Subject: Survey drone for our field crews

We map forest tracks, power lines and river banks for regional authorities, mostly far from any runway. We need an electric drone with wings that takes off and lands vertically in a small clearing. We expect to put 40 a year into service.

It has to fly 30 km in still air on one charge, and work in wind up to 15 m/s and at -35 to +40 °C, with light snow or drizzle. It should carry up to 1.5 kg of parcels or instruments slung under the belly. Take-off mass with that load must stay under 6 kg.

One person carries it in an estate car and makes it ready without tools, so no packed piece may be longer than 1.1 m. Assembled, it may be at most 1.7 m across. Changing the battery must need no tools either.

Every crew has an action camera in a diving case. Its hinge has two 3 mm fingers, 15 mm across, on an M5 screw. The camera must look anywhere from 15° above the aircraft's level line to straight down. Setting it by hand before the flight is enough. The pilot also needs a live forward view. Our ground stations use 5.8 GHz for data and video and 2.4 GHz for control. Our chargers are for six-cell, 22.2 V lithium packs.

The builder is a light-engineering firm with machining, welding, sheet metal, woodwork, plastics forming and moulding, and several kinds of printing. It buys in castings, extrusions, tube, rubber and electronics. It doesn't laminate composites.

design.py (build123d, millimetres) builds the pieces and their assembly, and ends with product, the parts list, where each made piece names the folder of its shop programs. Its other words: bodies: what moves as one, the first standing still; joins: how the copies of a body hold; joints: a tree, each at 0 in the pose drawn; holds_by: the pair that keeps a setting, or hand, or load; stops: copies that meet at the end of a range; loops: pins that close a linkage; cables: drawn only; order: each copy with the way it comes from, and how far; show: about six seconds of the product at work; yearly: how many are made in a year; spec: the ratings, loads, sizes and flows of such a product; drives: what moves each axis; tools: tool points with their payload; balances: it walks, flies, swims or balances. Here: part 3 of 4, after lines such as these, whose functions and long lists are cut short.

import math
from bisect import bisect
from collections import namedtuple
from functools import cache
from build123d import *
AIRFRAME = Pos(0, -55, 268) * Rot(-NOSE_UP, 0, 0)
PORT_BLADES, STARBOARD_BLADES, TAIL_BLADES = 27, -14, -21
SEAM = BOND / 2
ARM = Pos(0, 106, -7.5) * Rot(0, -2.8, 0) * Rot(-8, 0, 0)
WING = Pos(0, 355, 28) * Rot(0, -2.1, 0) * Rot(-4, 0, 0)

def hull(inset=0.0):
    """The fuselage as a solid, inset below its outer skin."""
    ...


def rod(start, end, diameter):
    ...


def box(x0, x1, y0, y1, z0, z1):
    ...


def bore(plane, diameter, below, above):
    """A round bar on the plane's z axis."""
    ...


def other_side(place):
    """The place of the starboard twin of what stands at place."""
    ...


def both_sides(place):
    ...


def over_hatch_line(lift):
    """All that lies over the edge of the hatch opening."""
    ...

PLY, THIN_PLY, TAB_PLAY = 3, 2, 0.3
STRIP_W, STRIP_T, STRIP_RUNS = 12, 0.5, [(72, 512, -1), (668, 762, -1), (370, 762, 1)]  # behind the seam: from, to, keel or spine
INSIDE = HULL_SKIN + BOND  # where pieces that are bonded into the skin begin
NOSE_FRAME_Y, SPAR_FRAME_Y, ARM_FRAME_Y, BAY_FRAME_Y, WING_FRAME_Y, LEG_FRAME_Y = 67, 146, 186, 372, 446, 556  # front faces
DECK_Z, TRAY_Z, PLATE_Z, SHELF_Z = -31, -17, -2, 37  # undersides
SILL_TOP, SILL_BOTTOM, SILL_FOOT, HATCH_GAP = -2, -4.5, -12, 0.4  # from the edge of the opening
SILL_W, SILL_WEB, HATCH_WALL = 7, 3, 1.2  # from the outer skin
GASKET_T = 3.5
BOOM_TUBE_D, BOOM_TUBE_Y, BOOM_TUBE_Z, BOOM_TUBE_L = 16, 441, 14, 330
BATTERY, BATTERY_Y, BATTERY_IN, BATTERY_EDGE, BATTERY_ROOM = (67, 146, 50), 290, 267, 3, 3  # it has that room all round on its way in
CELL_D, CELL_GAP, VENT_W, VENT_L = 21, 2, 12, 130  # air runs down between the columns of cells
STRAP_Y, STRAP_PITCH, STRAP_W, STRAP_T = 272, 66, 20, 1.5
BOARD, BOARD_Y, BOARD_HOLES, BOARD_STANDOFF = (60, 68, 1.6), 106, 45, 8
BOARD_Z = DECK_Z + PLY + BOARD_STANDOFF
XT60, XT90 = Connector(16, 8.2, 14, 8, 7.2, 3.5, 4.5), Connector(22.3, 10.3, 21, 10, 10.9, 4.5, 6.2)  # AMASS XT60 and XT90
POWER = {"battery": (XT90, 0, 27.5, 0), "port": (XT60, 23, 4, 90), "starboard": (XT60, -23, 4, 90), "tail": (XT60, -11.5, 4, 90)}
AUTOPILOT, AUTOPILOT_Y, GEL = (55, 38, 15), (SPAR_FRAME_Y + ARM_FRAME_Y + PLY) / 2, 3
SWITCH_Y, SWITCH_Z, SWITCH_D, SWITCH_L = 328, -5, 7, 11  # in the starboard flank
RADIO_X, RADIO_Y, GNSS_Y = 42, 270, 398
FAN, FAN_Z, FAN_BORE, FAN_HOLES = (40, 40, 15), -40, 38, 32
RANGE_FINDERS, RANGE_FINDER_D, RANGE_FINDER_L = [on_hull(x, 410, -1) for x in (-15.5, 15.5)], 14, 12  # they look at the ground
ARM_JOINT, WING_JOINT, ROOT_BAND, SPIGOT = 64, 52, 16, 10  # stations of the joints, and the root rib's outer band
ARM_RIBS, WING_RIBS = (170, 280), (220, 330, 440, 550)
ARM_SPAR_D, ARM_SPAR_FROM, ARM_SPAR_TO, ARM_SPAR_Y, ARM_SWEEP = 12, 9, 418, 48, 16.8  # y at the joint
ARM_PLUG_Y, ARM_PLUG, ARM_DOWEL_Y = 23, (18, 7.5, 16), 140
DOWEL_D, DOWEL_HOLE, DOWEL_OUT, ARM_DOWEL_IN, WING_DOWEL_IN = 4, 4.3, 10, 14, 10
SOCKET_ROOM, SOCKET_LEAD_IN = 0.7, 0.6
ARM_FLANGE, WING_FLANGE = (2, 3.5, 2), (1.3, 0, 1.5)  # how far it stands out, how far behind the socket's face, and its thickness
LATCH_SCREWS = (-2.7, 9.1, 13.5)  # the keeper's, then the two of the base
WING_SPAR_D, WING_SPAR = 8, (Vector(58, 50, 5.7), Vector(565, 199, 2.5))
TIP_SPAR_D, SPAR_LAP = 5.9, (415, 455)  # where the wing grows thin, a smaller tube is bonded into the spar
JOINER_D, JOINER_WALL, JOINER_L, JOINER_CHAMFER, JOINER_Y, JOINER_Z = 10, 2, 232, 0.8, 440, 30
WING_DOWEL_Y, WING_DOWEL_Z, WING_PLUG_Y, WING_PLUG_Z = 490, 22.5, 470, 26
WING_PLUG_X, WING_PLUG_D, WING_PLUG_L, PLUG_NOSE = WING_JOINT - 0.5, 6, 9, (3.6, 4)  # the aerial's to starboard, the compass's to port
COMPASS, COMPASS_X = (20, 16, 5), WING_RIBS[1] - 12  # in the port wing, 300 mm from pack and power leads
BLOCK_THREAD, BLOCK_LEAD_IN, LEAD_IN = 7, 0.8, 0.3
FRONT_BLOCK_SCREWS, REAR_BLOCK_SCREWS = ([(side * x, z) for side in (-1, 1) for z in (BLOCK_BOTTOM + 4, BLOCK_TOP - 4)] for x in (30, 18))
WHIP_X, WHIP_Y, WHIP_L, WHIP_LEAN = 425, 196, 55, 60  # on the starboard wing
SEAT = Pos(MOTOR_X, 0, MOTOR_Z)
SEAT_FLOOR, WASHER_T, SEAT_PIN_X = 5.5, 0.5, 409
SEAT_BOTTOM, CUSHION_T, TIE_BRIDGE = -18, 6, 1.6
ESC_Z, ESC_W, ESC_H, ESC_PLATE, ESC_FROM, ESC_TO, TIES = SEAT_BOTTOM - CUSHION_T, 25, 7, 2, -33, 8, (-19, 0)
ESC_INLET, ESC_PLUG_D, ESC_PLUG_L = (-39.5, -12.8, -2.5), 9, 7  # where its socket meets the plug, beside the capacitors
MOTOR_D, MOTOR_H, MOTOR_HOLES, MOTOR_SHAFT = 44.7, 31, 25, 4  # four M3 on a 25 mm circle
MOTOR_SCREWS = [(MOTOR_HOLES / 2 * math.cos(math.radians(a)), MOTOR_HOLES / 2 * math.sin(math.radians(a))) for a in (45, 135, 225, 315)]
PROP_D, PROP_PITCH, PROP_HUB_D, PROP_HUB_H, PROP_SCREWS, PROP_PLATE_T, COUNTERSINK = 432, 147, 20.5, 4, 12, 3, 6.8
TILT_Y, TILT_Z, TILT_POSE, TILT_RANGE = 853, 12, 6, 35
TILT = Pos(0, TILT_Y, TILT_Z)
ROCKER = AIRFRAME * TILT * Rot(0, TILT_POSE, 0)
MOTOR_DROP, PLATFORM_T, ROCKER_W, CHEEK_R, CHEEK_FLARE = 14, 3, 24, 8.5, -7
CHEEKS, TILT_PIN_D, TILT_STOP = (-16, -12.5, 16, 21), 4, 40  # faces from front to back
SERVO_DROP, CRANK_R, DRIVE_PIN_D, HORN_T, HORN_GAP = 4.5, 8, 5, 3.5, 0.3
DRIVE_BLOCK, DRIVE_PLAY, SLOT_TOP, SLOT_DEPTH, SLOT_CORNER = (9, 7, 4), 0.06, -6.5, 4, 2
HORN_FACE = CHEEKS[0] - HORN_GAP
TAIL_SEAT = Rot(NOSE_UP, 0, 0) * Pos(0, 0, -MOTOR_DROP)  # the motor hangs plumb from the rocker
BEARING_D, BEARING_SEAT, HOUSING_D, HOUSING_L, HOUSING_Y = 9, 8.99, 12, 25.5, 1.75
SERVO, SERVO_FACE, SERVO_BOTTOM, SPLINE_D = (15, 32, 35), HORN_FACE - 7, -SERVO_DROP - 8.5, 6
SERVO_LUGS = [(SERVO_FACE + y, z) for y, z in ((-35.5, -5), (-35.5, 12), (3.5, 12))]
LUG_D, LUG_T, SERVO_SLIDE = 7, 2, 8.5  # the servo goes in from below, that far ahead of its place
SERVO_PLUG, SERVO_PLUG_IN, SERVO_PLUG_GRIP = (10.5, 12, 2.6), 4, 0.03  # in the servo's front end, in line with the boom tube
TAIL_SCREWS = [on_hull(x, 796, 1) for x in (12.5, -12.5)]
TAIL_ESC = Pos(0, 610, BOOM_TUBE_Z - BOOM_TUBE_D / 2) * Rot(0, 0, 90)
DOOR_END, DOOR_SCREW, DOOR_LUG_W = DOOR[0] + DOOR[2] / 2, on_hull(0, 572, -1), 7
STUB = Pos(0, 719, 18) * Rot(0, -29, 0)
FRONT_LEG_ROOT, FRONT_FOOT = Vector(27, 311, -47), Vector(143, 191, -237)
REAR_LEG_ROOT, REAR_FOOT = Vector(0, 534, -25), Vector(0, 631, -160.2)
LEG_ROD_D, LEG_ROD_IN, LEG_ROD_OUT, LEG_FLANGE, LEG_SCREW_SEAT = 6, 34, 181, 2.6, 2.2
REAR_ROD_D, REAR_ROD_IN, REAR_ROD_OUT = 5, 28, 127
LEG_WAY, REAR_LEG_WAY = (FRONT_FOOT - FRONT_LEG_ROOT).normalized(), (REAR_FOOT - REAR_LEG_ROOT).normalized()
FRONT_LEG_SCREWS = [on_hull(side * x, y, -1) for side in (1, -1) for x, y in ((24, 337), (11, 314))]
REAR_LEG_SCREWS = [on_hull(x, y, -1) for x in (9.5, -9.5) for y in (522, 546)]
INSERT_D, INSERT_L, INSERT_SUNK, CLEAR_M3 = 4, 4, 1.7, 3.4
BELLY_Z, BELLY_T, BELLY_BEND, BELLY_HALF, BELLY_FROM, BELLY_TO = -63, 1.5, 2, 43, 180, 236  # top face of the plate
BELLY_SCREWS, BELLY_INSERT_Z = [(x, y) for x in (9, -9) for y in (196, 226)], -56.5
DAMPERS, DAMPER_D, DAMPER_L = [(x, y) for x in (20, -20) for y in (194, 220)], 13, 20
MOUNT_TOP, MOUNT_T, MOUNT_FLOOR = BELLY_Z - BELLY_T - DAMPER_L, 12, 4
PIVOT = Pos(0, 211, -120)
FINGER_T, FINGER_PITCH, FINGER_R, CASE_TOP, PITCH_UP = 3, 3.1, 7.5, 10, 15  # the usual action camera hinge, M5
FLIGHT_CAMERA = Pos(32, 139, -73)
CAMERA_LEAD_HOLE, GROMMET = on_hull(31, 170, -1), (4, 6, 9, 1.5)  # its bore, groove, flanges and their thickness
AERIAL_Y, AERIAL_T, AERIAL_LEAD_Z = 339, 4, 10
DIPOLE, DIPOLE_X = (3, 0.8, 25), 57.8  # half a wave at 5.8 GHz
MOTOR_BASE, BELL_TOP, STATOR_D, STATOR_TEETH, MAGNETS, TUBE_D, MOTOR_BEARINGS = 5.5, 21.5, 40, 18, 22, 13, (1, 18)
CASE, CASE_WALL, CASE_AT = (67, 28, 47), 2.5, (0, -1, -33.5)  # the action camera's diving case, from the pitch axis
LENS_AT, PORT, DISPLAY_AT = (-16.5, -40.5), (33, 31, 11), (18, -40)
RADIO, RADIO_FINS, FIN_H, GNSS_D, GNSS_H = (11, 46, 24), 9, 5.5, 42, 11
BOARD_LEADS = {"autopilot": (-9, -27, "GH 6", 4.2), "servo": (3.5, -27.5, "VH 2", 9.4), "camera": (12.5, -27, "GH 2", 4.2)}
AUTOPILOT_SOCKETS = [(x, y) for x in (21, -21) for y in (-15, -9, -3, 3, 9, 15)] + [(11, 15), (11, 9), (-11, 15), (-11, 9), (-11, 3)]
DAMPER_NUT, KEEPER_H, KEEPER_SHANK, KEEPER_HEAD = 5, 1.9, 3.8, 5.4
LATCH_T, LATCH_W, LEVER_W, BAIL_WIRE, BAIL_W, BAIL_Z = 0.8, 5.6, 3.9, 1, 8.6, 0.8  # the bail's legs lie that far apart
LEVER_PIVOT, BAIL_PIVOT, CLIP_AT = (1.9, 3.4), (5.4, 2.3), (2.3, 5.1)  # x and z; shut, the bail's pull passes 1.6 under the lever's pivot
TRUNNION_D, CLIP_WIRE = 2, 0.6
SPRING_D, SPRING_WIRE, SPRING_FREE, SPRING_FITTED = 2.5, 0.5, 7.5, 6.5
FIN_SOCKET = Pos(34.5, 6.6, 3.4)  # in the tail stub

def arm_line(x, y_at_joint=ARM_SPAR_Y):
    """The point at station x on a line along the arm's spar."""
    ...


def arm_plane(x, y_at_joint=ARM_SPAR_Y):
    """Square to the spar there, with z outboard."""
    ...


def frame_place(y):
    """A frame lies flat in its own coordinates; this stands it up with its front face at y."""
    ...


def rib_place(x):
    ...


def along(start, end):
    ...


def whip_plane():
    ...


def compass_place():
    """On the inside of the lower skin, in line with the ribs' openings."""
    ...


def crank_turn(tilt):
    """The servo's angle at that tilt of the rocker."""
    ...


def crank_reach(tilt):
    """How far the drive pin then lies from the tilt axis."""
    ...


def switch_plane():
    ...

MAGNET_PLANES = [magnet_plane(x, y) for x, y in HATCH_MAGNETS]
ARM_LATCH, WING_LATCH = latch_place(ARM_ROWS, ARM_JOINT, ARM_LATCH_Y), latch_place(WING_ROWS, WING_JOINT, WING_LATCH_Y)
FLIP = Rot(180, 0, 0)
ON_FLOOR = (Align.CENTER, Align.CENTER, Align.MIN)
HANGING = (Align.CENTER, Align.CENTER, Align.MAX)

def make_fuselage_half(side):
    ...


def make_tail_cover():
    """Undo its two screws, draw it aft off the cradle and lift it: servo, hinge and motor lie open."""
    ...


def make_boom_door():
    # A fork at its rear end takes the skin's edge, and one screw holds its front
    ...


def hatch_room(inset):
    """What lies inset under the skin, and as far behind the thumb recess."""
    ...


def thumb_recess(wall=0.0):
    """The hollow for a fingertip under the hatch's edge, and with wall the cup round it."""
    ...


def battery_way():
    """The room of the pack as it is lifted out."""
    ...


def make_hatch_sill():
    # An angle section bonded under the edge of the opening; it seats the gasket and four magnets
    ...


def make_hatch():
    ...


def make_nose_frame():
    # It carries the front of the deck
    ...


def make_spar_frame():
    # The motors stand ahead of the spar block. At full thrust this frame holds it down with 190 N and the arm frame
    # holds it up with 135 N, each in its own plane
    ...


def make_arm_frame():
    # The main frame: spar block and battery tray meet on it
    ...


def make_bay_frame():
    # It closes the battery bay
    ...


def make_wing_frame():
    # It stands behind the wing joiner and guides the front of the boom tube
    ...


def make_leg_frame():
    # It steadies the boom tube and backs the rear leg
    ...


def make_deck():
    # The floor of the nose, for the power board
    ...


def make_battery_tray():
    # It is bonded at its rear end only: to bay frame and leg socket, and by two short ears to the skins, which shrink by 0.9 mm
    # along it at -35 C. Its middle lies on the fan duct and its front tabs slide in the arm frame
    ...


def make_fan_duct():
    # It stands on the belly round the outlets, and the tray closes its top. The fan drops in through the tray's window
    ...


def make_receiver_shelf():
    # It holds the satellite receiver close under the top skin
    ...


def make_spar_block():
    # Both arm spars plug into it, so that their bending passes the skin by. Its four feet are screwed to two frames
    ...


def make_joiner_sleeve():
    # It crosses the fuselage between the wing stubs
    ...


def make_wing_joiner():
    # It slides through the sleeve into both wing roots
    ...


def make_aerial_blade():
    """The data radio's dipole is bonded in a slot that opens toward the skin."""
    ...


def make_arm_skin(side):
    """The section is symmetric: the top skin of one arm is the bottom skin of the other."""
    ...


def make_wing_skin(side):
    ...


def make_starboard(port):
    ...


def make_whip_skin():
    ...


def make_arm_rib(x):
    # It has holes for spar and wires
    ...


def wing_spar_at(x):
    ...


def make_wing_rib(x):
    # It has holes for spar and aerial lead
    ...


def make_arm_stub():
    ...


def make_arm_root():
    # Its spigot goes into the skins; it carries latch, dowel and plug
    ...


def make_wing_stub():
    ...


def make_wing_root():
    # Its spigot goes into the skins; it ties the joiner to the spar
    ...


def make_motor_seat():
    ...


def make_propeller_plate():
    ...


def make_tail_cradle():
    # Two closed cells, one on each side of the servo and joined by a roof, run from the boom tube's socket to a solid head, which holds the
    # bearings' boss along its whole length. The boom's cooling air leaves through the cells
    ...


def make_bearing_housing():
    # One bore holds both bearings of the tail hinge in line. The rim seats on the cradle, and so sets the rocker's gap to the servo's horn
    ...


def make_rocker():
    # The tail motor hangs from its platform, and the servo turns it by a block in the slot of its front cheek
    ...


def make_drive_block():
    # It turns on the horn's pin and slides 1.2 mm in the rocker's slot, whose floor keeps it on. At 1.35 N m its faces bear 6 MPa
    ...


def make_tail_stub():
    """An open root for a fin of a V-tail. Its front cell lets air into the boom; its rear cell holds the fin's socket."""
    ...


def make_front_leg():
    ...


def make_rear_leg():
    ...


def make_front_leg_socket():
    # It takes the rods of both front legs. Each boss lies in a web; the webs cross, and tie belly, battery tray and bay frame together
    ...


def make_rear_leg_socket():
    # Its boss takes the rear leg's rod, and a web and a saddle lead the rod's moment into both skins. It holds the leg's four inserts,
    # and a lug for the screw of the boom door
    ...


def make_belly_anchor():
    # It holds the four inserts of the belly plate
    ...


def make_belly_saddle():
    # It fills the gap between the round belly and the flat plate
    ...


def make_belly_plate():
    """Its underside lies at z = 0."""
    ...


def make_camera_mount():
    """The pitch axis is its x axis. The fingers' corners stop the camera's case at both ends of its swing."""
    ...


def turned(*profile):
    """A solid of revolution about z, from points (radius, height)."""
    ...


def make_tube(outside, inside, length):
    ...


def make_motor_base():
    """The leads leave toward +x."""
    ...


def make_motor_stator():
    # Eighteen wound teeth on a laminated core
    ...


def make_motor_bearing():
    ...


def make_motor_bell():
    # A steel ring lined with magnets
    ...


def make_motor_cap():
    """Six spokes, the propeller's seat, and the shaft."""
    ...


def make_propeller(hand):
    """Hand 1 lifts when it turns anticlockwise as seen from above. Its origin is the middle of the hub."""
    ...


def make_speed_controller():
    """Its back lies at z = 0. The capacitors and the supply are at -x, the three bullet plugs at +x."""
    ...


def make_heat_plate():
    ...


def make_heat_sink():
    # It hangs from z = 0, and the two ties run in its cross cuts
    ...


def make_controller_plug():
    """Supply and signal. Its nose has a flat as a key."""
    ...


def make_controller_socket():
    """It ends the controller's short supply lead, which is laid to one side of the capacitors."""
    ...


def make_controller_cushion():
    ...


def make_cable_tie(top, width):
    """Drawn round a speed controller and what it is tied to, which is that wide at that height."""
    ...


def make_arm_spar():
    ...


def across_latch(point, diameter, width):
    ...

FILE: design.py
def make_latch():
    """The base of a sprung over-centre latch, with two ears, the lever's pin and the safety clip's hole; the joint is at x = 0."""
    x, z = LEVER_PIVOT
    with BuildPart() as latch:
        with BuildSketch():
            with Locations((x - 1.3, 0)):
                RectangleRounded(15.2, LATCH_W, 0.6, align=(Align.MIN, Align.CENTER))
            with Locations(*[(screw, 0) for screw in LATCH_SCREWS[1:]]):
                Circle(1.2, mode=Mode.SUBTRACT)
        extrude(amount=LATCH_T)
        with BuildSketch(Plane.XZ) as ear:
            Polygon((x - 0.7, 0), (x + 1.3, 0), (x + 1.3, CLIP_AT[1] + 0.8), (x - 0.4, CLIP_AT[1] + 0.8), (x - 1.3, z), align=None)
            fillet(ear.vertices().group_by(Axis.Y)[-1], 0.8)
            with Locations(CLIP_AT):
                Circle(CLIP_WIRE / 2 + 0.02, mode=Mode.SUBTRACT)
        extrude(amount=LATCH_W / 2, both=True)
        with Locations((x, 0, LATCH_T)):
            Box(4, LATCH_W - 2 * LATCH_T, 6, align=ON_FLOOR, mode=Mode.SUBTRACT)
        add(across_latch(LEVER_PIVOT, BAIL_WIRE, LATCH_W))
    return latch.part


def bail_plane():
    """At the trunnion, with z along the bail's legs toward their springs; and how far the other way the bail bears on the keeper."""
    pivot = Vector(BAIL_PIVOT[0], 0, BAIL_PIVOT[1])
    pull = pivot - Vector(LATCH_SCREWS[0] - (KEEPER_SHANK + BAIL_WIRE) / 2, 0, BAIL_Z)
    return Plane(pivot, x_dir=(0, 1, 0), z_dir=pull), pull.length


def spring_seats():
    return [bail_plane()[0].location * Pos(side * BAIL_W / 2, 0, TRUNNION_D / 2) for side in (1, -1)]

def make_latch_lever():
    """Drawn shut, with its heel on the base. A third of a turn toward the keeper slackens the bail by 2 mm, and it lifts off."""
    with BuildPart() as lever:
        with BuildSketch(Plane.XZ) as side:
            Polygon((0.7, 2.3), (2.8, 2), (4.2, LATCH_T), (6.9, LATCH_T), (6.9, 7.2), (5.7, 7.2), (4.2, 4.6), (2.9, 5.9), (1.6, 5.9), (0.7, 4.2), align=None)
            fillet(side.vertices().group_by(Axis.Y)[-1], 0.5)
            with Locations(LEVER_PIVOT):
                Circle(BAIL_WIRE / 2 + 0.02, mode=Mode.SUBTRACT)
            with Locations(CLIP_AT):
                Circle(CLIP_WIRE / 2 + 0.02, mode=Mode.SUBTRACT)
        extrude(amount=LEVER_W / 2, both=True)
        add(across_latch(BAIL_PIVOT, TRUNNION_D, BAIL_W + SPRING_D))
        with Locations(*spring_seats()):
            Cylinder(BAIL_WIRE / 2 + 0.02, 3 * TRUNNION_D, mode=Mode.SUBTRACT)
    return lever.part


def make_latch_bail():
    """A bow of spring wire under the keeper's head. Its legs slide through the lever's trunnion, and their heads bear on the springs."""
    (plane, reach), r, tail = bail_plane(), BAIL_W / 2, TRUNNION_D / 2 + SPRING_FITTED
    with BuildPart() as bail:
        with BuildLine(Plane(plane.origin, x_dir=-plane.z_dir, z_dir=plane.y_dir)) as bow:
            Line((-tail, r), (reach - r, r))
            ThreePointArc((reach - r, r), (reach, 0), (reach - r, -r))
            Line((reach - r, -r), (-tail, -r))
        with BuildSketch(Plane(bow.line @ 0, z_dir=bow.line % 0)):
            Circle(BAIL_WIRE / 2)
        sweep()
        with Locations(*[seat * Pos(0, 0, SPRING_FITTED) for seat in spring_seats()]):
            Cylinder(SPRING_D / 2, 0.6, align=ON_FLOOR)
    return bail.part


def make_latch_clip():
    """The safety clip goes through both ears and the shut lever, and snaps over the far ear."""
    x, z = CLIP_AT
    out, over = LATCH_W / 2 + 0.8, z + 1.6
    with BuildPart() as clip:
        with BuildLine(Plane.YZ.offset(x)) as wire:
            Line((-out - 0.6, z), (out, z))
            ThreePointArc((out, z), (out + 0.8, z + 0.8), (out, over))
            FilletPolyline((out, over), (1.2 - out, over), (-out, z + 0.55), (-out - 1, over - 0.3), radius=0.45)
        with BuildSketch(Plane(wire.line @ 0, z_dir=wire.line % 0)):
            Circle(CLIP_WIRE / 2)
        sweep()
    return clip.part


def make_latch_keeper():
    shank, head = KEEPER_SHANK / 2, KEEPER_HEAD / 2
    return turned((1.2, 0), (shank, 0), (shank, KEEPER_H - 0.5), (head, KEEPER_H - 0.5), (head, KEEPER_H), (1.2, KEEPER_H))


def make_root_plug():
    # Supply and signal of one arm
    with BuildPart() as plug:
        with BuildSketch():
            SlotOverall(*ARM_PLUG[:2])
        extrude(amount=ARM_PLUG[2])
        with Locations((-5, 0), (0, 0), (5.5, 0)):
            Cylinder(1.5, 6, align=HANGING)
        chamfer(plug.edges().group_by(Axis.Z)[0], SOCKET_LEAD_IN)
    return plug.part


def make_root_socket():
    rim, behind, thick = ARM_FLANGE
    with BuildPart() as socket:
        with BuildSketch():
            SlotOverall(*ARM_PLUG[:2])
        extrude(amount=-ARM_PLUG[2])
        with BuildSketch(Plane.XY.offset(-behind)):
            SlotOverall(ARM_PLUG[0] + 2 * rim, ARM_PLUG[1] + 2 * rim)
        extrude(amount=-thick)
        with Locations((-5, 0), (0, 0), (5.5, 0)):
            CounterSinkHole(1.5, 1.5 + SOCKET_LEAD_IN, 7, 90)
    return socket.part


def power_outline(kind, inset=0.0):
    """The chamfered end, at -x, is minus."""
    w, h, cut = kind.length / 2 - inset, kind.width / 2 - inset, 2.6
    return (cut - w, -h), (w, -h), (w, h), (cut - w, h), (-w, h - cut), (-w, cut - h)


def make_power_socket(kind):
    with BuildPart() as socket:
        with BuildSketch():
            Polygon(*power_outline(kind), align=None)
        extrude(amount=kind.height)
        with BuildSketch(Plane.XY.offset(kind.height)):
            Polygon(*power_outline(kind, 0.8), align=None)
            with GridLocations(kind.pitch, 0, 2, 1):
                Circle(kind.pin / 2, mode=Mode.SUBTRACT)
        extrude(amount=-kind.height / 2 - 0.5, mode=Mode.SUBTRACT)
        with GridLocations(kind.pitch, 0, 2, 1):
            Cylinder(kind.hole / 2 - 0.1, 3, align=HANGING)
    return socket.part


def make_power_plug(kind):
    with BuildPart() as plug:
        with BuildSketch():
            Polygon(*power_outline(kind), align=None)
        extrude(amount=kind.grip)
        with BuildSketch():
            Polygon(*power_outline(kind, 0.8), align=None)
            with GridLocations(kind.pitch, 0, 2, 1):
                Circle(kind.pin / 2, mode=Mode.SUBTRACT)
        extrude(amount=-kind.height / 2)
    return plug.part


def plug_nose(keyed, length):
    with BuildPart() as nose:
        Cylinder(PLUG_NOSE[0] / 2, length, align=HANGING)
        if keyed:
            split(bisect_by=Plane.YZ.offset(0.5 - PLUG_NOSE[0] / 2))
    return nose.part


def make_wing_plug(keyed):
    # Coaxial for the aerial; the compass's has four poles and a flat as a key
    with BuildPart() as plug:
        Cylinder(WING_PLUG_D / 2, WING_PLUG_L, align=ON_FLOOR)
        add(plug_nose(keyed, PLUG_NOSE[1]))
    return plug.part


def make_wing_socket(keyed):
    # Its mouth is a funnel
    (rim, _, thick), r, mouth = WING_FLANGE, WING_PLUG_D / 2, PLUG_NOSE[0] / 2 + SOCKET_LEAD_IN
    with BuildPart() as socket:
        add(turned((0, -WING_PLUG_L), (r, -WING_PLUG_L), (r, -thick), (r + rim, -thick), (r + rim, 0), (mouth, 0), (0, -mouth)))
        add(plug_nose(keyed, PLUG_NOSE[1] + 0.5), mode=Mode.SUBTRACT)
    return socket.part


def make_dipole():
    # A printed board, fed in its middle
    with BuildPart() as dipole:
        Box(*DIPOLE)
    return dipole.part


def make_grommet():
    inside, groove, flange, thick = GROMMET
    with BuildPart() as grommet:
        with Locations((0, 0, thick / 2), (0, 0, -1.5 * thick)):
            Cylinder(flange / 2, thick)
        fillet(grommet.edges(), 0.6)
        Cylinder(groove / 2, thick, align=HANGING)
        Hole(inside / 2)
    return grommet.part


def make_fin_socket():
    with BuildPart() as socket:
        Box(12, 9, 4.5)
        with Locations(Plane.YZ.offset(6), Plane.YZ.offset(-6)):
            with GridLocations(4, 0, 2, 1):
                Box(1.6, 1.6, 3, mode=Mode.SUBTRACT)
    return socket.part


# ================================================================ bought: tail hinge
def make_bearing_outer():
    """The flange stands on z = 0, and the ring hangs below it."""
    r = BEARING_D / 2
    return turned((3.3, -3), (r - 0.2, -3), (r, -2.8), (r, 0), (5.15, 0), (5.15, 1), (3.3, 1), (3.3, 0), (3.6, -1), (3.3, -2))


def make_bearing_inner():
    r = TILT_PIN_D / 2
    return turned((r, -3.4), (2.7, -3.4), (2.7, -3), (3.25, -3), (3.25, -2), (3.55, -1), (3.25, 0), (3.25, 1), (2.7, 1), (2.7, 1.4), (r, 1.4))


def make_servo():
    """A mini servo with three lugs on one flank, in the tail's frame."""
    thick, long, high = SERVO
    with BuildPart() as servo:
        with BuildSketch(Plane.XZ.offset(-SERVO_FACE)):
            with Locations((0, SERVO_BOTTOM + high / 2)):
                RectangleRounded(thick, high, 1)
        extrude(amount=long)
        with BuildSketch(Plane.YZ.offset(-thick / 2)):
            for y, z in SERVO_LUGS:
                with Locations((y + (2 if y < SERVO_FACE else -2), z)):
                    SlotCenterToCenter(4, LUG_D)
            with Locations(*SERVO_LUGS):
                Circle(1.55, mode=Mode.SUBTRACT)
        extrude(amount=LUG_T)
        add([rod((0, SERVO_FACE - 5, -SERVO_DROP), (0, SERVO_FACE + 1, -SERVO_DROP), SPLINE_D + 0.1), make_servo_plug(SERVO_PLUG_GRIP)], mode=Mode.SUBTRACT)
    return servo.part


def make_servo_plug(less=0.0):
    # Supply, command and the potentiometer's reading; two chamfers key it
    width, length, height = SERVO_PLUG
    with BuildPart() as plug:
        with BuildSketch(Plane.XZ.offset(SERVO[1] - SERVO_FACE - SERVO_PLUG_IN)) as end:
            with Locations((0, BOOM_TUBE_Z - TILT_Z)):
                Rectangle(width - less, height - less)
            chamfer(end.vertices().group_by(Axis.Y)[-1], 0.7)
        extrude(amount=length)
    return plug.part


def spline_outline():
    """25 teeth."""
    radii = [SPLINE_D / 2 - 0.3 * (k % 2) for k in range(50)]
    return [(r * math.cos(math.pi * k / 25), r * math.sin(math.pi * k / 25)) for k, r in enumerate(radii)]


def make_servo_output():
    with BuildPart() as output:
        add(rod((0, SERVO_FACE - 4.9, 0), (0, SERVO_FACE + 1, 0), SPLINE_D))
        with BuildSketch(Plane.XZ.offset(-SERVO_FACE - 1)):
            Polygon(*spline_outline(), align=None)
        extrude(amount=-3.5)
    return output.part


def make_servo_horn():
    """A short crank that hangs from the spline."""
    with BuildPart() as horn:
        add(rod((0, SERVO_FACE + 1, 0), (0, HORN_FACE, 0), SPLINE_D + 4))
        with BuildSketch(Plane.XZ.offset(-HORN_FACE)):
            with Locations((0, -CRANK_R / 2)):
                SlotCenterToCenter(CRANK_R, 7, rotation=90)
            with Locations((0, -CRANK_R)):
                Circle(1.5, mode=Mode.SUBTRACT)
        extrude(amount=HORN_T)
        with BuildSketch(Plane.XZ.offset(-SERVO_FACE - 1)):
            Polygon(*spline_outline(), align=None)
        extrude(amount=-4, mode=Mode.SUBTRACT)
    return horn.part


def make_drive_pin():
    """Its shoulder lies at z = 0, and is screwed down on the horn."""
    r, length = (DRIVE_PIN_D - DRIVE_PLAY) / 2, DRIVE_BLOCK[2]
    with BuildPart() as pin:
        add(turned((0, -HORN_T), (1.2, -HORN_T), (1.5, 0.3 - HORN_T), (1.5, 0), (r, 0), (r, length - LEAD_IN), (r - LEAD_IN, length), (0, length)))
        with BuildSketch(Plane.XY.offset(length)):
            RegularPolygon(1.25, 6, major_radius=False)
        extrude(amount=-2, mode=Mode.SUBTRACT)
    return pin.part


# ================================================================ bought: cameras
def make_damper():
    """It hangs from z = 0."""
    r, end = DAMPER_D / 2, DAMPER_L - 1
    with BuildPart() as damper:
        with BuildSketch(Plane.XZ):
            with BuildLine():
                Polyline((r, -1), (2.5, -1), (2.5, -DAMPER_NUT - 1), (0, -DAMPER_NUT - 1), (0, DAMPER_NUT - end), (2.5, DAMPER_NUT - end), (2.5, -end), (r, -end))
                ThreePointArc((r, -end), (r - 1.5, -DAMPER_L / 2), (r, -1))
            make_face()
        revolve(axis=Axis.Z)
    return damper.part


def make_damper_plate():
    return turned((1.5, 0), (DAMPER_D / 2, 0), (DAMPER_D / 2, -1), (2.5, -1), (2.5, -DAMPER_NUT - 1), (0, -DAMPER_NUT - 1), (0, -DAMPER_NUT - 0.5), (1.5, -DAMPER_NUT - 0.5))


def on_case(y):
    """A plane across the camera at y, facing forward."""
    return Plane.XZ.offset(-y)


CASE_FRONT, CASE_BACK, CASE_BOTTOM = CASE_AT[1] - CASE[1] / 2, CASE_AT[1] + CASE[1] / 2, CASE_AT[2] - CASE[2] / 2


def make_camera_case():
    """It hangs upside down from its two fingers; the pitch axis is x."""
    with BuildPart() as case:
        with Locations(CASE_AT):
            Box(*CASE)
        fillet(case.edges().filter_by(Axis.Y), 6)
        fillet(case.edges().group_by(Axis.Y)[0] + case.edges().group_by(Axis.Y)[-1], 2)
        with BuildSketch(on_case(CASE_BACK - 7)):  # the rim of the back door
            with Locations((0, CASE_AT[2] - 1)):
                RectangleRounded(CASE[0] + 2, CASE[2], 7)
        extrude(amount=-3)
        with Locations(CASE_AT):
            Box(*[size - 2 * CASE_WALL for size in CASE], mode=Mode.SUBTRACT)
        with BuildSketch(Plane.YZ.offset(FINGER_PITCH), Plane.YZ.offset(-FINGER_PITCH)):
            Circle(FINGER_R)
            Rectangle(2 * FINGER_R, CASE_TOP + 1, align=(Align.CENTER, Align.MAX))
            Circle(2.65, mode=Mode.SUBTRACT)
        extrude(amount=FINGER_T / 2, both=True)
        for button in (Plane((19, CASE_FRONT, -21), z_dir=(0, -1, 0)), Plane((CASE[0] / 2, -3, -22), z_dir=(1, 0, 0)), Plane((19, -3, CASE_BOTTOM), z_dir=(0, 0, -1))):
            add([bore(button, 12, 1, 2.5), bore(button, 8, 1, 5)])
        add([make_lens_port(), make_case_latch()], mode=Mode.SUBTRACT)
    return case.part


def make_action_camera():
    with BuildPart() as camera:
        with Locations(CASE_AT):
            Box(*[size - 2 * CASE_WALL for size in CASE])
        fillet(camera.edges(), 2.5)
        with BuildSketch(on_case(CASE_FRONT + CASE_WALL)):
            with Locations(DISPLAY_AT):
                RectangleRounded(16, 20, 1)
        extrude(amount=-1, mode=Mode.SUBTRACT)
    return camera.part


def make_camera_display():
    with BuildPart() as display:
        with BuildSketch(on_case(CASE_FRONT + CASE_WALL + 1)):
            with Locations(DISPLAY_AT):
                RectangleRounded(16, 20, 1)
        extrude(amount=0.9)
    return display.part


def make_lens_port():
    width, height, depth = PORT
    x, z = LENS_AT
    with BuildPart() as port:
        with BuildSketch(on_case(CASE_FRONT)):
            with Locations(LENS_AT):
                RectangleRounded(width, height, 3)
        extrude(amount=depth)
        with BuildSketch(on_case(CASE_FRONT - depth)):
            with Locations(LENS_AT):
                RectangleRounded(width - 6, height - 6, 2)
        extrude(amount=-3, mode=Mode.SUBTRACT)
        add([rod((x, CASE_FRONT + CASE_WALL, z), (x, CASE_FRONT - depth + 1, z), 22), rod((x, CASE_FRONT + CASE_WALL, z), (x, CASE_FRONT + 1.3, z), 25)])
        with Locations(Plane((x, CASE_FRONT - depth + 1, z), z_dir=(0, -1, 0))):
            CounterSinkHole(4, 8.5, 3, 140)
        with BuildSketch(on_case(CASE_FRONT - depth)):  # a screw head in each corner of the bezel
            with Locations(LENS_AT):
                with GridLocations(width - 4.6, height - 4.6, 2, 2):
                    Circle(1.1)
                    Circle(0.8, mode=Mode.SUBTRACT)
        extrude(amount=-0.5, mode=Mode.SUBTRACT)
    return port.part


def make_case_latch():
    with BuildPart() as latch:
        with BuildSketch(Plane.YZ.offset(-25)):
            with Locations((0, CASE_BOTTOM)):
                Polygon((-11, 0), (-9, -5), (CASE_BACK, -4), (CASE_BACK, -1.2), (CASE_BACK - 8, -1.2), (CASE_BACK - 8, 0), (-4, 0), (-2.5, 1.5), (-9.5, 1.5), (-8, 0), align=None)
        extrude(amount=35)
    return latch.part


def make_thumb_screw():
    """M5; its origin is the shoulder that bears on the outer finger."""
    with BuildPart() as screw:
        add(turned((0, -21), (2, -21), (2.5, -20.5), (2.5, 0), (4.75, 0), (4.75, 16), (6, 19), (0, 19)))
        with BuildSketch(Plane.XY.offset(18)):
            Circle(5.5)
            with PolarLocations(4.5, 3, 30):
                SlotOverall(9, 5)
        extrude(amount=12)
        chamfer(screw.edges().group_by(Axis.Z)[-1], 0.8)
    return screw.part


def make_flight_camera():
    with BuildPart() as camera:
        with Locations((0, 7.5, 0)):
            Box(14, 12, 14)
        fillet(camera.edges().filter_by(Axis.Y), 1.5)
        add([rod((0, 2, 0), (0, -1, 0), 12), rod((0, -1, 0), (0, -6, 0), 14)])
        with Locations(Plane((0, -6, 0), z_dir=(0, -1, 0))):
            CounterSinkHole(2, 5, 2, 140)
        add([make_lens_ring(), *(rod((x, 7.5, 0), (x / 2, 7.5, 0), 2) for x in (7, -7))], mode=Mode.SUBTRACT)
    return camera.part


def make_lens_ring():
    with BuildPart() as ring:
        add(rod((0, -1.8, 0), (0, -5.2, 0), 17))
        add(rod((0, 0, 0), (0, -6, 0), 12), mode=Mode.SUBTRACT)
    return ring.part


# ================================================================ bought: battery and avionics
def make_battery():
    # Cells, heating film and board in a sleeve, which is open above and below over the two gaps between the cells. A loop of webbing lifts it
    height, pitch = BATTERY[2], CELL_D + CELL_GAP
    with BuildPart() as battery:
        Box(*BATTERY, align=ON_FLOOR)
        fillet(battery.edges(), BATTERY_EDGE)
        with BuildSketch(Plane.XZ):
            with Locations((0, height / 2)):
                with GridLocations(pitch, 0, 2, 1):
                    Rectangle(VENT_W, height)
                with GridLocations(pitch, pitch, 3, 2):
                    Circle(CELL_D / 2, mode=Mode.SUBTRACT)
        extrude(amount=VENT_L / 2, both=True, mode=Mode.SUBTRACT)
        with BuildSketch(Plane.XZ.offset(10)):
            with Locations((0, height - 0.5)):
                Ellipse(26, 14)
                Ellipse(25, 13, mode=Mode.SUBTRACT)
            split(bisect_by=Plane.XZ.offset(0.5 - height), keep=Keep.BOTTOM)
        extrude(amount=6, both=True)
    return battery.part


def make_battery_strap():
    """Round the battery, which stands on z = 0, and the tray."""
    width, _, height = BATTERY
    with BuildPart() as strap:
        for grow, mode in ((STRAP_T, Mode.ADD), (0, Mode.SUBTRACT)):
            with BuildSketch(Plane.XZ) as loop:
                with Locations((0, (height - PLY) / 2)):
                    Rectangle(width + 2 * grow, height + PLY + 2 * grow)
                fillet(loop.vertices().group_by(Axis.Y)[-1], BATTERY_EDGE + grow)
            extrude(amount=STRAP_W / 2, both=True, mode=mode)
    return strap.part


def make_autopilot():
    # Its sockets are on top
    with BuildPart() as autopilot:
        Box(*AUTOPILOT, align=ON_FLOOR)
        fillet(autopilot.edges().filter_by(Axis.Z), 3)
        with Locations(*[(x, y, AUTOPILOT[2]) for x, y in AUTOPILOT_SOCKETS]):
            Box(9, 4.2, 2)
    return autopilot.part


def make_gel_pad():
    with BuildPart() as pad:
        Box(10, 30, GEL, align=ON_FLOOR)
    return pad.part


def make_arming_switch():
    return turned((0, -SWITCH_L), (SWITCH_D / 2, -SWITCH_L), (SWITCH_D / 2, SEAM), (5, SEAM), (5, 1.5), (2.5, 1.5), (2.5, 3), (0, 3.4))


def make_satellite_receiver():
    with BuildPart() as receiver:
        Cylinder(GNSS_D / 2, GNSS_H, align=ON_FLOOR)
        fillet(receiver.edges().sort_by(Axis.Z)[-1], 4)
    return receiver.part


def make_radio():
    # Its aerial lead leaves aft
    with BuildPart() as radio:
        Box(*RADIO, align=ON_FLOOR)
        fillet(radio.edges().filter_by(Axis.Y), 1.5)
        add(rod((0, 0, RADIO[2] - 6), (0, RADIO[1] / 2 + 4, RADIO[2] - 6), 4))
    return radio.part


def make_data_radio():
    # Its aluminium case has upright fins on the outboard face, in the fan's draught
    with BuildPart() as radio:
        add(make_radio())
        with Locations((RADIO[0] / 2 - 1, 0, 1.5)):
            with GridLocations(0, (RADIO[1] - 2) / (RADIO_FINS - 1), 1, RADIO_FINS):
                Box(FIN_H + 1, 1, RADIO[2] - 3, align=(Align.MIN, Align.CENTER, Align.MIN))
    return radio.part


def make_compass():
    # Its lead leaves inboard
    with BuildPart() as compass:
        Box(*COMPASS, align=ON_FLOOR)
        fillet(compass.edges().filter_by(Axis.Z), 2)
    return compass.part


def make_range_finder():
    # Its flange lies on the belly, round a window
    r = RANGE_FINDER_D / 2
    return turned((0, -RANGE_FINDER_L), (r, -RANGE_FINDER_L), (r, SEAM), (r + 2, SEAM), (r + 2, 1.5), (r - 1.5, 1.5), (r - 2, 0.8), (0, 0.8))


def make_fan_frame():
    # It blows toward -z, where three struts hold the motor
    with BuildPart() as frame:
        with BuildSketch():
            RectangleRounded(*FAN[:2], 3)
            Circle(FAN_BORE / 2, mode=Mode.SUBTRACT)
            with GridLocations(FAN_HOLES, FAN_HOLES, 2, 2):
                Circle(1.7, mode=Mode.SUBTRACT)
        extrude(amount=FAN[2])
        with BuildSketch():
            Circle(10)
            with PolarLocations(14.5, 3, 30):
                Rectangle(10, 2)
        extrude(amount=2)
        Cylinder(4, 6, align=ON_FLOOR)
    return frame.part


def make_fan_rotor():
    # Seven blades
    with BuildPart() as rotor:
        with Locations((0, 0, 2.5)):
            Cylinder(10, FAN[2] - 3, align=ON_FLOOR)
            Cylinder(4, 3.5, align=ON_FLOOR, mode=Mode.SUBTRACT)
        with Locations((0, 0, FAN[2] / 2 + 1)):
            with PolarLocations(13, 7):
                Box(9.6, 10, 0.8, rotation=(50, 0, 0))
    return rotor.part


def make_whip():
    lean = Vector(0, math.sin(math.radians(WHIP_LEAN)), math.cos(math.radians(WHIP_LEAN)))
    foot = Vector(0, 0, 2)
    with BuildPart() as whip:
        add(turned((0, -3), (1.4, -3), (1.4, SEAM), (3, SEAM), (3, 1), (1.6, 3.5), (0, 3.5)))
        add([rod(foot, foot + lean * WHIP_L, 1.8), rod(foot + lean * (WHIP_L - 14), foot + lean * WHIP_L, 2.8)])
    return whip.part


def make_hatch_gasket():
    """Drawn at its free height; the hatch squeezes it by a third."""
    with BuildPart() as gasket:
        add(hull(INSIDE + 0.2) & over_hatch_line(SILL_TOP))
        for room in (over_hatch_line(SILL_TOP + GASKET_T), hatch_room(SILL_W - 1.4), thumb_recess(), battery_way()):
            add(room, mode=Mode.SUBTRACT)
        add([bore(plane, 9.2, 5, 5) for plane in MAGNET_PLANES], mode=Mode.SUBTRACT)
    return gasket.part


def make_seam_strip(first, last, side):
    # It lies in notches of the frames, and both halves lap on to it
    with BuildPart() as strip:
        add(hull(INSIDE) & box(-STRIP_W / 2, STRIP_W / 2, first, last, *sorted((5, side * 80))))
        add(hull(INSIDE + STRIP_T), mode=Mode.SUBTRACT)
    return strip.part


# ================================================================ bought: fasteners
def make_button_screw(length):
    """ISO 7380, M3."""
    with BuildPart() as screw:
        add(turned((0, -length), (1.15, -length), (1.5, 0.35 - length), (1.5, 0), (2.85, 0), (2.85, 0.25), (2.6, 0.66), (1.9, 1.3), (1.2, 1.65), (0, 1.65)))
        with BuildSketch(Plane.XY.offset(1.65)):
            RegularPolygon(1, 6, major_radius=False)
        extrude(amount=-1.1, mode=Mode.SUBTRACT)
    return screw.part


def make_countersunk_screw(length):
    """ISO 10642, M3."""
    with BuildPart() as screw:
        add(turned((0, -length), (1.2, -length), (1.5, 0.3 - length), (1.5, -1.86), (3.36, 0), (0, 0)))
        with BuildSketch():
            RegularPolygon(1, 6, major_radius=False)
        extrude(amount=-1.3, mode=Mode.SUBTRACT)
    return screw.part


def make_cap_screw(length):
    """ISO 4762, M2."""
    with BuildPart() as screw:
        add(turned((0, -length), (0.75, -length), (1, 0.25 - length), (1, 0), (1.9, 0), (1.9, 1.8), (1.75, 2), (0, 2)))
        with BuildSketch(Plane.XY.offset(2)):
            RegularPolygon(0.75, 6, major_radius=False)
        extrude(amount=-1.1, mode=Mode.SUBTRACT)
    return screw.part


def make_tapping_screw(diameter, length):
    r, (head, high) = diameter / 2, {2.2: (2.1, 1.83), 2.9: (2.75, 2.41)}[diameter]
    with BuildPart() as screw:
        add(turned((0, -length), (r / 5, -length), (r, 0.8 * diameter - length), (r, 0), (head, 0), (head, 0.58 * high), (head * 2 / 3, high), (0, high)))
        with Locations((0, 0, high)):
            Box(diameter, 0.5, 2, mode=Mode.SUBTRACT)
            Box(0.5, diameter, 2, mode=Mode.SUBTRACT)
    return screw.part


def make_set_screw():
    with BuildPart() as screw:
        add(turned((0, -6), (1.15, -6), (1.5, -5.64), (1.5, 0), (0, 0)))
        with BuildSketch():
            RegularPolygon(0.75, 6, major_radius=False)
        extrude(amount=-2, mode=Mode.SUBTRACT)
    return screw.part


def make_dowel(diameter, length):
    r, c = diameter / 2, diameter / 10
    return turned((0, 0), (r - c, 0), (r, c), (r, length - c), (r - c, length), (0, length))


def make_hexagon(flats, height, thread):
    """A nut or a standoff."""
    with BuildPart() as nut:
        with BuildSketch():
            RegularPolygon(flats / 2, 6, major_radius=False)
            Circle(thread / 2, mode=Mode.SUBTRACT)
        extrude(amount=height)
    return nut.part


def make_insert():
    return turned((1.5, 0), (INSERT_D / 2, 0), (INSERT_D / 2, -INSERT_L), (1.5, -INSERT_L))


# ================================================================ where the pieces stand
OUTBOARD = Rot(0, 0, 180)
ARMS, WINGS, STUBS = (both_sides(AIRFRAME * place) for place in (ARM, WING, STUB))
SEATS = [SEAT, other_side(SEAT) * OUTBOARD]
MOTORS = [*SEATS, ROCKER * TAIL_SEAT * FLIP * Rot(0, 0, 90)]
ROTORS = [SEAT * Rot(0, 0, PORT_BLADES), other_side(SEAT) * Rot(0, 0, STARBOARD_BLADES), ROCKER * TAIL_SEAT * Rot(0, 0, TAIL_BLADES) * FLIP]
HUB, PLATE = Pos(0, 0, MOTOR_H + PROP_HUB_H / 2), Pos(0, 0, MOTOR_H + PROP_HUB_H)
CONTROLLERS = [*(seat * Pos(0, 0, ESC_Z) for seat in SEATS), AIRFRAME * TAIL_ESC]
CONTROLLER_PLUGS = [place * Pos(ESC_INLET[0], side * ESC_INLET[1], ESC_INLET[2]) for place, side in zip(CONTROLLERS, (1, -1, -1))]
LATCHES = [place for port in (ARMS[0] * ARM_LATCH, WINGS[0] * WING_LATCH) for place in (port, other_side(port) * OUTBOARD)]
ROOT_PLUGS = both_sides(ARMS[0] * arm_plane(ARM_JOINT, ARM_PLUG_Y).location)
CRADLE, CAMERA, NOSE_CAMERA = AIRFRAME * TILT, AIRFRAME * PIVOT, AIRFRAME * FLIGHT_CAMERA
CRANK = CRADLE * Pos(0, 0, -SERVO_DROP) * Rot(0, crank_turn(TILT_POSE), 0)
AFT, TO_PORT = Rot(-90, 0, 0), Rot(0, 90, 0)  # they turn z that way
BEARINGS = [Pos(0, HOUSING_Y + way * HOUSING_L / 2, 0) * Rot(-90 * way, 0, 0) for way in (-1, 1)]
POWER_BOARD = AIRFRAME * Pos(0, BOARD_Y, BOARD_Z)
INLET, *OUTLETS = POWER_SOCKETS = [POWER_BOARD * Pos(x, y, BOARD[2]) * Rot(0, 0, turn) for _, x, y, turn in POWER.values()]
BOARD_SOCKETS = [POWER_BOARD * Pos(x, y, BOARD[2] + height) for x, y, _, height in BOARD_LEADS.values()]
BLOCK_WASHERS = [*(AIRFRAME * Pos(x, ARM_FRAME_Y + PLY, z) * AFT for x, z in REAR_BLOCK_SCREWS),
                 *(AIRFRAME * Pos(x, SPAR_FRAME_Y, z) * AFT * FLIP for x, z in FRONT_BLOCK_SCREWS)]
LEG_SCREWS = [AIRFRAME * plane.location for plane in FRONT_LEG_SCREWS + REAR_LEG_SCREWS]
TRAY_TOP, BELLY_UNDER, HINGE_HALF = TRAY_Z + PLY, BELLY_Z - BELLY_T, 2 * FINGER_PITCH + FINGER_T / 2
SWITCH, LEAD_HOLE = AIRFRAME * switch_plane().location, AIRFRAME * CAMERA_LEAD_HOLE.location
COMPASS_PLUG, AERIAL_PLUG = both_sides(AIRFRAME * Pos(WING_PLUG_X, WING_PLUG_Y, WING_PLUG_Z) * TO_PORT)
DRIVE_PIN = CRANK * Pos(0, HORN_FACE, -CRANK_R) * AFT
FAN_SEAT, COMPASS_SEAT = AIRFRAME * Pos(0, STRAP_Y, FAN_Z), WINGS[0] * compass_place()
RANGE_SEATS = [AIRFRAME * plane.location for plane in RANGE_FINDERS]
RADIOS = [AIRFRAME * Pos(x, RADIO_Y, TRAY_TOP) for x in (RADIO_X, -RADIO_X)]

if __name__ == "__main__":
    upper_arm_skin, lower_arm_skin, arm_ribs, wing_ribs = make_arm_skin(1), make_arm_skin(-1), [*map(make_arm_rib, ARM_RIBS)], [*map(make_wing_rib, WING_RIBS)]
    m3 = {length: make_button_screw(length) for length in (6, 8, 10, 12)}
    short_tapping_screw, tapping_screw, washer = make_tapping_screw(2.2, 6.5), make_tapping_screw(2.2, 9.5), make_tube(7, 3.2, WASHER_T)
    right_propeller, insert, magnet = make_propeller(1), make_insert(), make_tube(6, 0, 3)
    arm_dowel, wing_dowel = (make_dowel(DOWEL_D, DOWEL_OUT + bonded) for bonded in (ARM_DOWEL_IN, WING_DOWEL_IN))
    motor_base, stator, motor_bearing, bell, cap = make_motor_base(), make_motor_stator(), make_motor_bearing(), make_motor_bell(), make_motor_cap()
    propeller_plate, propeller_screw, controller, heat_plate = make_propeller_plate(), make_countersunk_screw(12), make_speed_controller(), make_heat_plate()
    arm_spar, wing_spar = make_arm_spar(), make_tube(WING_SPAR_D, WING_SPAR_D - 2, round((wing_spar_at(SPAR_LAP[1]) - WING_SPAR[0]).length))
    tip_spar = make_tube(TIP_SPAR_D, 4, round((WING_SPAR[1] - wing_spar_at(SPAR_LAP[0])).length))
    seat_tie, leg_rod, seat_pin = make_cable_tie(CUSHION_T + TIE_BRIDGE, ESC_W), make_tube(LEG_ROD_D, 0, LEG_ROD_IN + LEG_ROD_OUT), make_dowel(3, 14)
    latch, lever, bail, keeper = make_latch(), make_latch_lever(), make_latch_bail(), make_latch_keeper()
    latch_spring, latch_clip = make_tube(SPRING_D, SPRING_D - 2 * SPRING_WIRE, SPRING_FITTED), make_latch_clip()
    servo_screw, fan_screw = make_tapping_screw(2.9, 9.5), make_tapping_screw(2.9, 22)
    root_plug, root_socket, fin_socket = make_root_plug(), make_root_socket(), make_fin_socket()
    xt60_socket, xt60_plug, gel_pad, strap = make_power_socket(XT60), make_power_plug(XT60), make_gel_pad(), make_battery_strap()
    controller_plug, controller_socket = make_controller_plug(), make_controller_socket()
    outer_ring, inner_ring, damper, damper_plate = make_bearing_outer(), make_bearing_inner(), make_damper(), make_damper_plate()
    m2, standoff, range_finder = make_cap_screw(4), make_hexagon(5.5, BOARD_STANDOFF, 3), make_range_finder()
    boom_tie, cushion = make_cable_tie(BOOM_TUBE_D, BOOM_TUBE_D), make_controller_cushion()

    ribs_at = lambda frames, x: (frames[0] * rib_place(x), frames[1] * rib_place(-x - THIN_PLY))

    assembly = Compound(children=[
        AIRFRAME * make_fuselage_half(1),  # Port fuselage half-1
        AIRFRAME * make_fuselage_half(-1),  # Starboard fuselage half-1
        AIRFRAME * make_seam_strip(*STRIP_RUNS[0]),  # Front keel strip-1
        AIRFRAME * make_seam_strip(*STRIP_RUNS[1]),  # Rear keel strip-1
        AIRFRAME * make_seam_strip(*STRIP_RUNS[2]),  # Spine strip-1
        AIRFRAME * make_hatch_sill(),  # Hatch sill-1
        AIRFRAME * make_hatch(),  # Hatch-1
        AIRFRAME * make_hatch_gasket(),  # Hatch gasket-1
        *[AIRFRAME * plane.offset(lift).location * magnet for lift in (-3, 0) for plane in MAGNET_PLANES],  # Hatch magnet
        AIRFRAME * frame_place(NOSE_FRAME_Y) * make_nose_frame(),  # Nose frame-1
        AIRFRAME * frame_place(SPAR_FRAME_Y) * make_spar_frame(),  # Spar frame-1
        AIRFRAME * frame_place(ARM_FRAME_Y) * make_arm_frame(),  # Arm frame-1
        AIRFRAME * frame_place(BAY_FRAME_Y) * make_bay_frame(),  # Bay frame-1
        AIRFRAME * frame_place(WING_FRAME_Y) * make_wing_frame(),  # Wing frame-1
        AIRFRAME * frame_place(LEG_FRAME_Y) * make_leg_frame(),  # Leg frame-1
        AIRFRAME * Pos(0, 0, DECK_Z) * make_deck(),  # Deck-1
        AIRFRAME * Pos(0, 0, TRAY_Z) * make_battery_tray(),  # Battery tray-1
        AIRFRAME * make_fan_duct(),  # Fan duct-1
        AIRFRAME * Pos(0, 0, SHELF_Z) * make_receiver_shelf(),  # Receiver shelf-1
        AIRFRAME * make_spar_block(),  # Spar block-1
        *[place * washer for place in BLOCK_WASHERS],  # Block washer
        *[place * Pos(0, 0, WASHER_T) * m3[8] for place in BLOCK_WASHERS],  # Block screw
        AIRFRAME * Pos(0, BOOM_TUBE_Y, BOOM_TUBE_Z) * AFT * make_tube(BOOM_TUBE_D, BOOM_TUBE_D - 2, BOOM_TUBE_L),  # Boom tube-1
        AIRFRAME * Pos(0, JOINER_Y, JOINER_Z) * make_joiner_sleeve(),  # Joiner sleeve-1
        AIRFRAME * Pos(0, JOINER_Y, JOINER_Z) * make_wing_joiner(),  # Wing joiner-1
        AIRFRAME * make_aerial_blade(),  # Aerial blade-1
        AIRFRAME * Pos(DIPOLE_X, AERIAL_Y, AERIAL_LEAD_Z) * make_dipole(),  # Dipole aerial-1

        ARMS[0] * make_arm_stub(),  # Port arm stub-1
        ARMS[1] * make_starboard(make_arm_stub()),  # Starboard arm stub-1
        ARMS[0] * make_arm_root(),  # Port arm root-1
        ARMS[1] * make_starboard(make_arm_root()),  # Starboard arm root-1
        *[place * upper_arm_skin for place in (ARMS[0], ARMS[1] * Rot(0, 180, 0))],  # Left-hand arm skin
        *[place * lower_arm_skin for place in (ARMS[0], ARMS[1] * Rot(0, 180, 0))],  # Right-hand arm skin
        *[place * arm_ribs[0] for place in ribs_at(ARMS, ARM_RIBS[0])],  # Inner arm rib
        *[place * arm_ribs[1] for place in ribs_at(ARMS, ARM_RIBS[1])],  # Outer arm rib
        *[place * arm_spar for place in both_sides(ARMS[0] * arm_plane(ARM_SPAR_FROM).location)],  # Arm spar
        *[place * arm_dowel for place in both_sides(ARMS[0] * arm_plane(ARM_JOINT, ARM_DOWEL_Y).offset(-DOWEL_OUT).location)],  # Arm dowel
        *[place * root_plug for place in ROOT_PLUGS],  # Root plug
        *[place * root_socket for place in ROOT_PLUGS],  # Root socket
        SEAT * make_motor_seat(),  # Port motor seat-1
        other_side(SEAT) * make_starboard(make_motor_seat()),  # Starboard motor seat-1
        *[place * seat_pin for place in both_sides(ARMS[0] * Pos(arm_line(SEAT_PIN_X)) * Pos(0, 0, -7))],  # Seat pin

        WINGS[0] * make_wing_stub(),  # Port wing stub-1
        WINGS[1] * make_starboard(make_wing_stub()),  # Starboard wing stub-1
        WINGS[0] * make_wing_root(),  # Port wing root-1
        WINGS[1] * make_starboard(make_wing_root()),  # Starboard wing root-1
        WINGS[0] * make_wing_skin(1),  # Port upper wing skin-1
        WINGS[0] * make_wing_skin(-1),  # Port lower wing skin-1
        WINGS[1] * make_whip_skin(),  # Starboard upper wing skin-1
        WINGS[1] * make_starboard(make_wing_skin(-1)),  # Starboard lower wing skin-1
        *[place * wing_ribs[0] for place in ribs_at(WINGS, WING_RIBS[0])],  # First wing rib
        *[place * wing_ribs[1] for place in ribs_at(WINGS, WING_RIBS[1])],  # Second wing rib
        *[place * wing_ribs[2] for place in ribs_at(WINGS, WING_RIBS[2])],  # Third wing rib
        *[place * wing_ribs[3] for place in ribs_at(WINGS, WING_RIBS[3])],  # Fourth wing rib
        *[place * wing_spar for place in both_sides(WINGS[0] * along(*WING_SPAR))],  # Wing spar
        *[place * tip_spar for place in both_sides(WINGS[0] * along(wing_spar_at(SPAR_LAP[0]), WING_SPAR[1]))],  # Tip spar
        *[place * wing_dowel for place in both_sides(AIRFRAME * Pos(WING_JOINT - DOWEL_OUT, WING_DOWEL_Y, WING_DOWEL_Z) * TO_PORT)],  # Wing dowel
        WINGS[1] * whip_plane().location * make_whip(),  # Whip aerial-1
        AERIAL_PLUG * make_wing_plug(False),  # Aerial plug-1
        AERIAL_PLUG * make_wing_socket(False),  # Aerial socket-1
        COMPASS_SEAT * make_compass(),  # Compass-1
        COMPASS_PLUG * make_wing_plug(True),  # Compass plug-1
        COMPASS_PLUG * make_wing_socket(True),  # Compass socket-1
        *[place * latch for place in LATCHES],  # Latch
        *[place * lever for place in LATCHES],  # Latch lever
        *[place * bail for place in LATCHES],  # Latch bail
        *[place * seat * latch_spring for place in LATCHES for seat in spring_seats()],  # Latch spring
        *[place * latch_clip for place in LATCHES],  # Latch clip
        *[place * Pos(LATCH_SCREWS[0], 0, 0) * keeper for place in LATCHES],  # Latch keeper
        *[place * Pos(x, 0, KEEPER_H if x < 0 else LATCH_T) * tapping_screw for place in LATCHES for x in LATCH_SCREWS],  # Latch screw

        *[place * motor_base for place in MOTORS],  # Motor base
        *[place * stator for place in MOTORS],  # Motor stator
        *[place * Pos(0, 0, z) * motor_bearing for z in MOTOR_BEARINGS for place in MOTORS],  # Motor bearing
        *[place * bell for place in ROTORS],  # Motor bell
        *[place * cap for place in ROTORS],  # Motor shaft
        *[place * Pos(x, y, -SEAT_FLOOR) * FLIP * washer for place in SEATS for x, y in MOTOR_SCREWS],  # Motor washer
        *[place * Pos(x, y, -SEAT_FLOOR - WASHER_T) * FLIP * m3[10] for place in SEATS for x, y in MOTOR_SCREWS],  # Motor screw, thread lock
        *[MOTORS[2] * Pos(x, y, -PLATFORM_T) * FLIP * m3[8] for x, y in MOTOR_SCREWS],  # Tail motor screw, thread lock
        ROTORS[0] * HUB * make_propeller(-1),  # Left-hand propeller-1
        *[place * right_propeller for place in (ROTORS[1] * HUB, ROTORS[2] * HUB * FLIP)],  # Right-hand propeller
        *[place * PLATE * propeller_plate for place in ROTORS],  # Propeller plate
        *[place * PLATE * Pos(x / 2, 0, PROP_PLATE_T) * propeller_screw for place in ROTORS for x in (PROP_SCREWS, -PROP_SCREWS)],  # Propeller screw, thread lock
        *[place * controller for place in CONTROLLERS],  # Speed controller
        *[place * heat_plate for place in CONTROLLERS],  # Heat plate
        *[place * controller_socket for place in CONTROLLER_PLUGS],  # Controller socket
        *[place * controller_plug for place in CONTROLLER_PLUGS],  # Controller plug
        CONTROLLERS[2] * Pos(0, 0, -ESC_H - ESC_PLATE) * make_heat_sink(),  # Heat sink-1
        *[place * cushion for place in CONTROLLERS[:2]],  # Controller cushion
        *[CONTROLLERS[0] * Pos(x, 0, 0) * seat_tie for x in TIES],  # White cable tie
        *[CONTROLLERS[1] * Pos(x, 0, 0) * OUTBOARD * seat_tie for x in TIES],  # Black cable tie
        *[CONTROLLERS[2] * Pos(x, 0, 0) * boom_tie for x in TIES],  # Boom cable tie

        CRADLE * make_tail_cradle(),  # Tail cradle-1
        AIRFRAME * make_tail_cover(),  # Tail cover-1
        AIRFRAME * make_boom_door(),  # Boom door-1
        *[AIRFRAME * plane.location * short_tapping_screw for plane in (*TAIL_SCREWS, DOOR_SCREW)],  # Cover screw
        CRADLE * Pos(0, HOUSING_Y, 0) * AFT * FLIP * make_bearing_housing(),  # Bearing housing-1
        *[CRADLE * place * outer_ring for place in BEARINGS],  # Tilt bearing outer ring
        *[CRADLE * place * inner_ring for place in BEARINGS],  # Tilt bearing inner ring
        ROCKER * make_rocker(),  # Rocker-1
        ROCKER * Pos(0, CHEEKS[0] + 0.5, 0) * AFT * make_dowel(TILT_PIN_D, 36),  # Tilt pin-1
        ROCKER * Pos(0, sum(CHEEKS[2:]) / 2, TILT_PIN_D / 2 + 6) * make_set_screw(),  # Set screw, thread lock-1
        CRADLE * make_servo(),  # Tilt servo-1
        CRANK * make_servo_output(),  # Servo output-1
        CRANK * make_servo_horn(),  # Servo horn-1
        CRADLE * make_servo_plug(),  # Servo plug-1
        DRIVE_PIN * make_drive_pin(),  # Drive pin, thread lock-1
        ROCKER * Pos(0, HORN_FACE + HORN_GAP / 2, -crank_reach(TILT_POSE)) * AFT * make_drive_block(),  # Drive block-1
        *[CRADLE * Pos(LUG_T - SERVO[0] / 2, y, z) * TO_PORT * servo_screw for y, z in SERVO_LUGS],  # Servo screw
        STUBS[0] * make_tail_stub(),  # Port tail stub-1
        STUBS[1] * make_starboard(make_tail_stub()),  # Starboard tail stub-1
        *[place * fin_socket for place in both_sides(STUBS[0] * FIN_SOCKET)],  # Fin socket

        AIRFRAME * make_front_leg_socket(),  # Front leg socket-1
        AIRFRAME * make_rear_leg_socket(),  # Rear leg socket-1
        AIRFRAME * make_front_leg(),  # Port leg-1
        AIRFRAME * make_starboard(make_front_leg()),  # Starboard leg-1
        AIRFRAME * make_rear_leg(),  # Rear leg-1
        *[place * leg_rod for place in both_sides(AIRFRAME * along(FRONT_LEG_ROOT - LEG_WAY * LEG_ROD_IN, FRONT_FOOT))],  # Leg rod
        AIRFRAME * along(REAR_LEG_ROOT - REAR_LEG_WAY * REAR_ROD_IN, REAR_FOOT) * make_tube(REAR_ROD_D, 0, REAR_ROD_IN + REAR_ROD_OUT),  # Rear leg rod-1
        *[place * Pos(0, 0, -INSERT_SUNK) * insert for place in LEG_SCREWS],  # Leg insert
        *[place * Pos(0, 0, LEG_SCREW_SEAT) * m3[8] for place in LEG_SCREWS],  # Leg screw, nylon patch

        AIRFRAME * make_belly_anchor(),  # Belly anchor-1
        *[AIRFRAME * Pos(x, y, BELLY_INSERT_Z) * FLIP * insert for x, y in BELLY_SCREWS],  # Belly insert
        AIRFRAME * make_belly_saddle(),  # Belly saddle-1
        AIRFRAME * Pos(0, 0, BELLY_UNDER) * make_belly_plate(),  # Belly plate-1
        *[AIRFRAME * Pos(x, y, BELLY_UNDER) * FLIP * m3[12] for x, y in BELLY_SCREWS],  # Belly screw, nylon patch
        *[AIRFRAME * Pos(x, y, BELLY_UNDER) * damper for x, y in DAMPERS],  # Damper
        *[AIRFRAME * Pos(x, y, z) * Rot(turn, 0, 0) * damper_plate for z, turn in ((BELLY_UNDER, 0), (MOUNT_TOP, 180)) for x, y in DAMPERS],  # Damper plate
        *[AIRFRAME * Pos(x, y, BELLY_Z) * m3[6] for x, y in DAMPERS],  # Upper damper screw, thread lock
        *[AIRFRAME * Pos(x, y, MOUNT_TOP - MOUNT_FLOOR) * FLIP * m3[8] for x, y in DAMPERS],  # Lower damper screw, thread lock
        CAMERA * make_camera_mount(),  # Camera mount-1
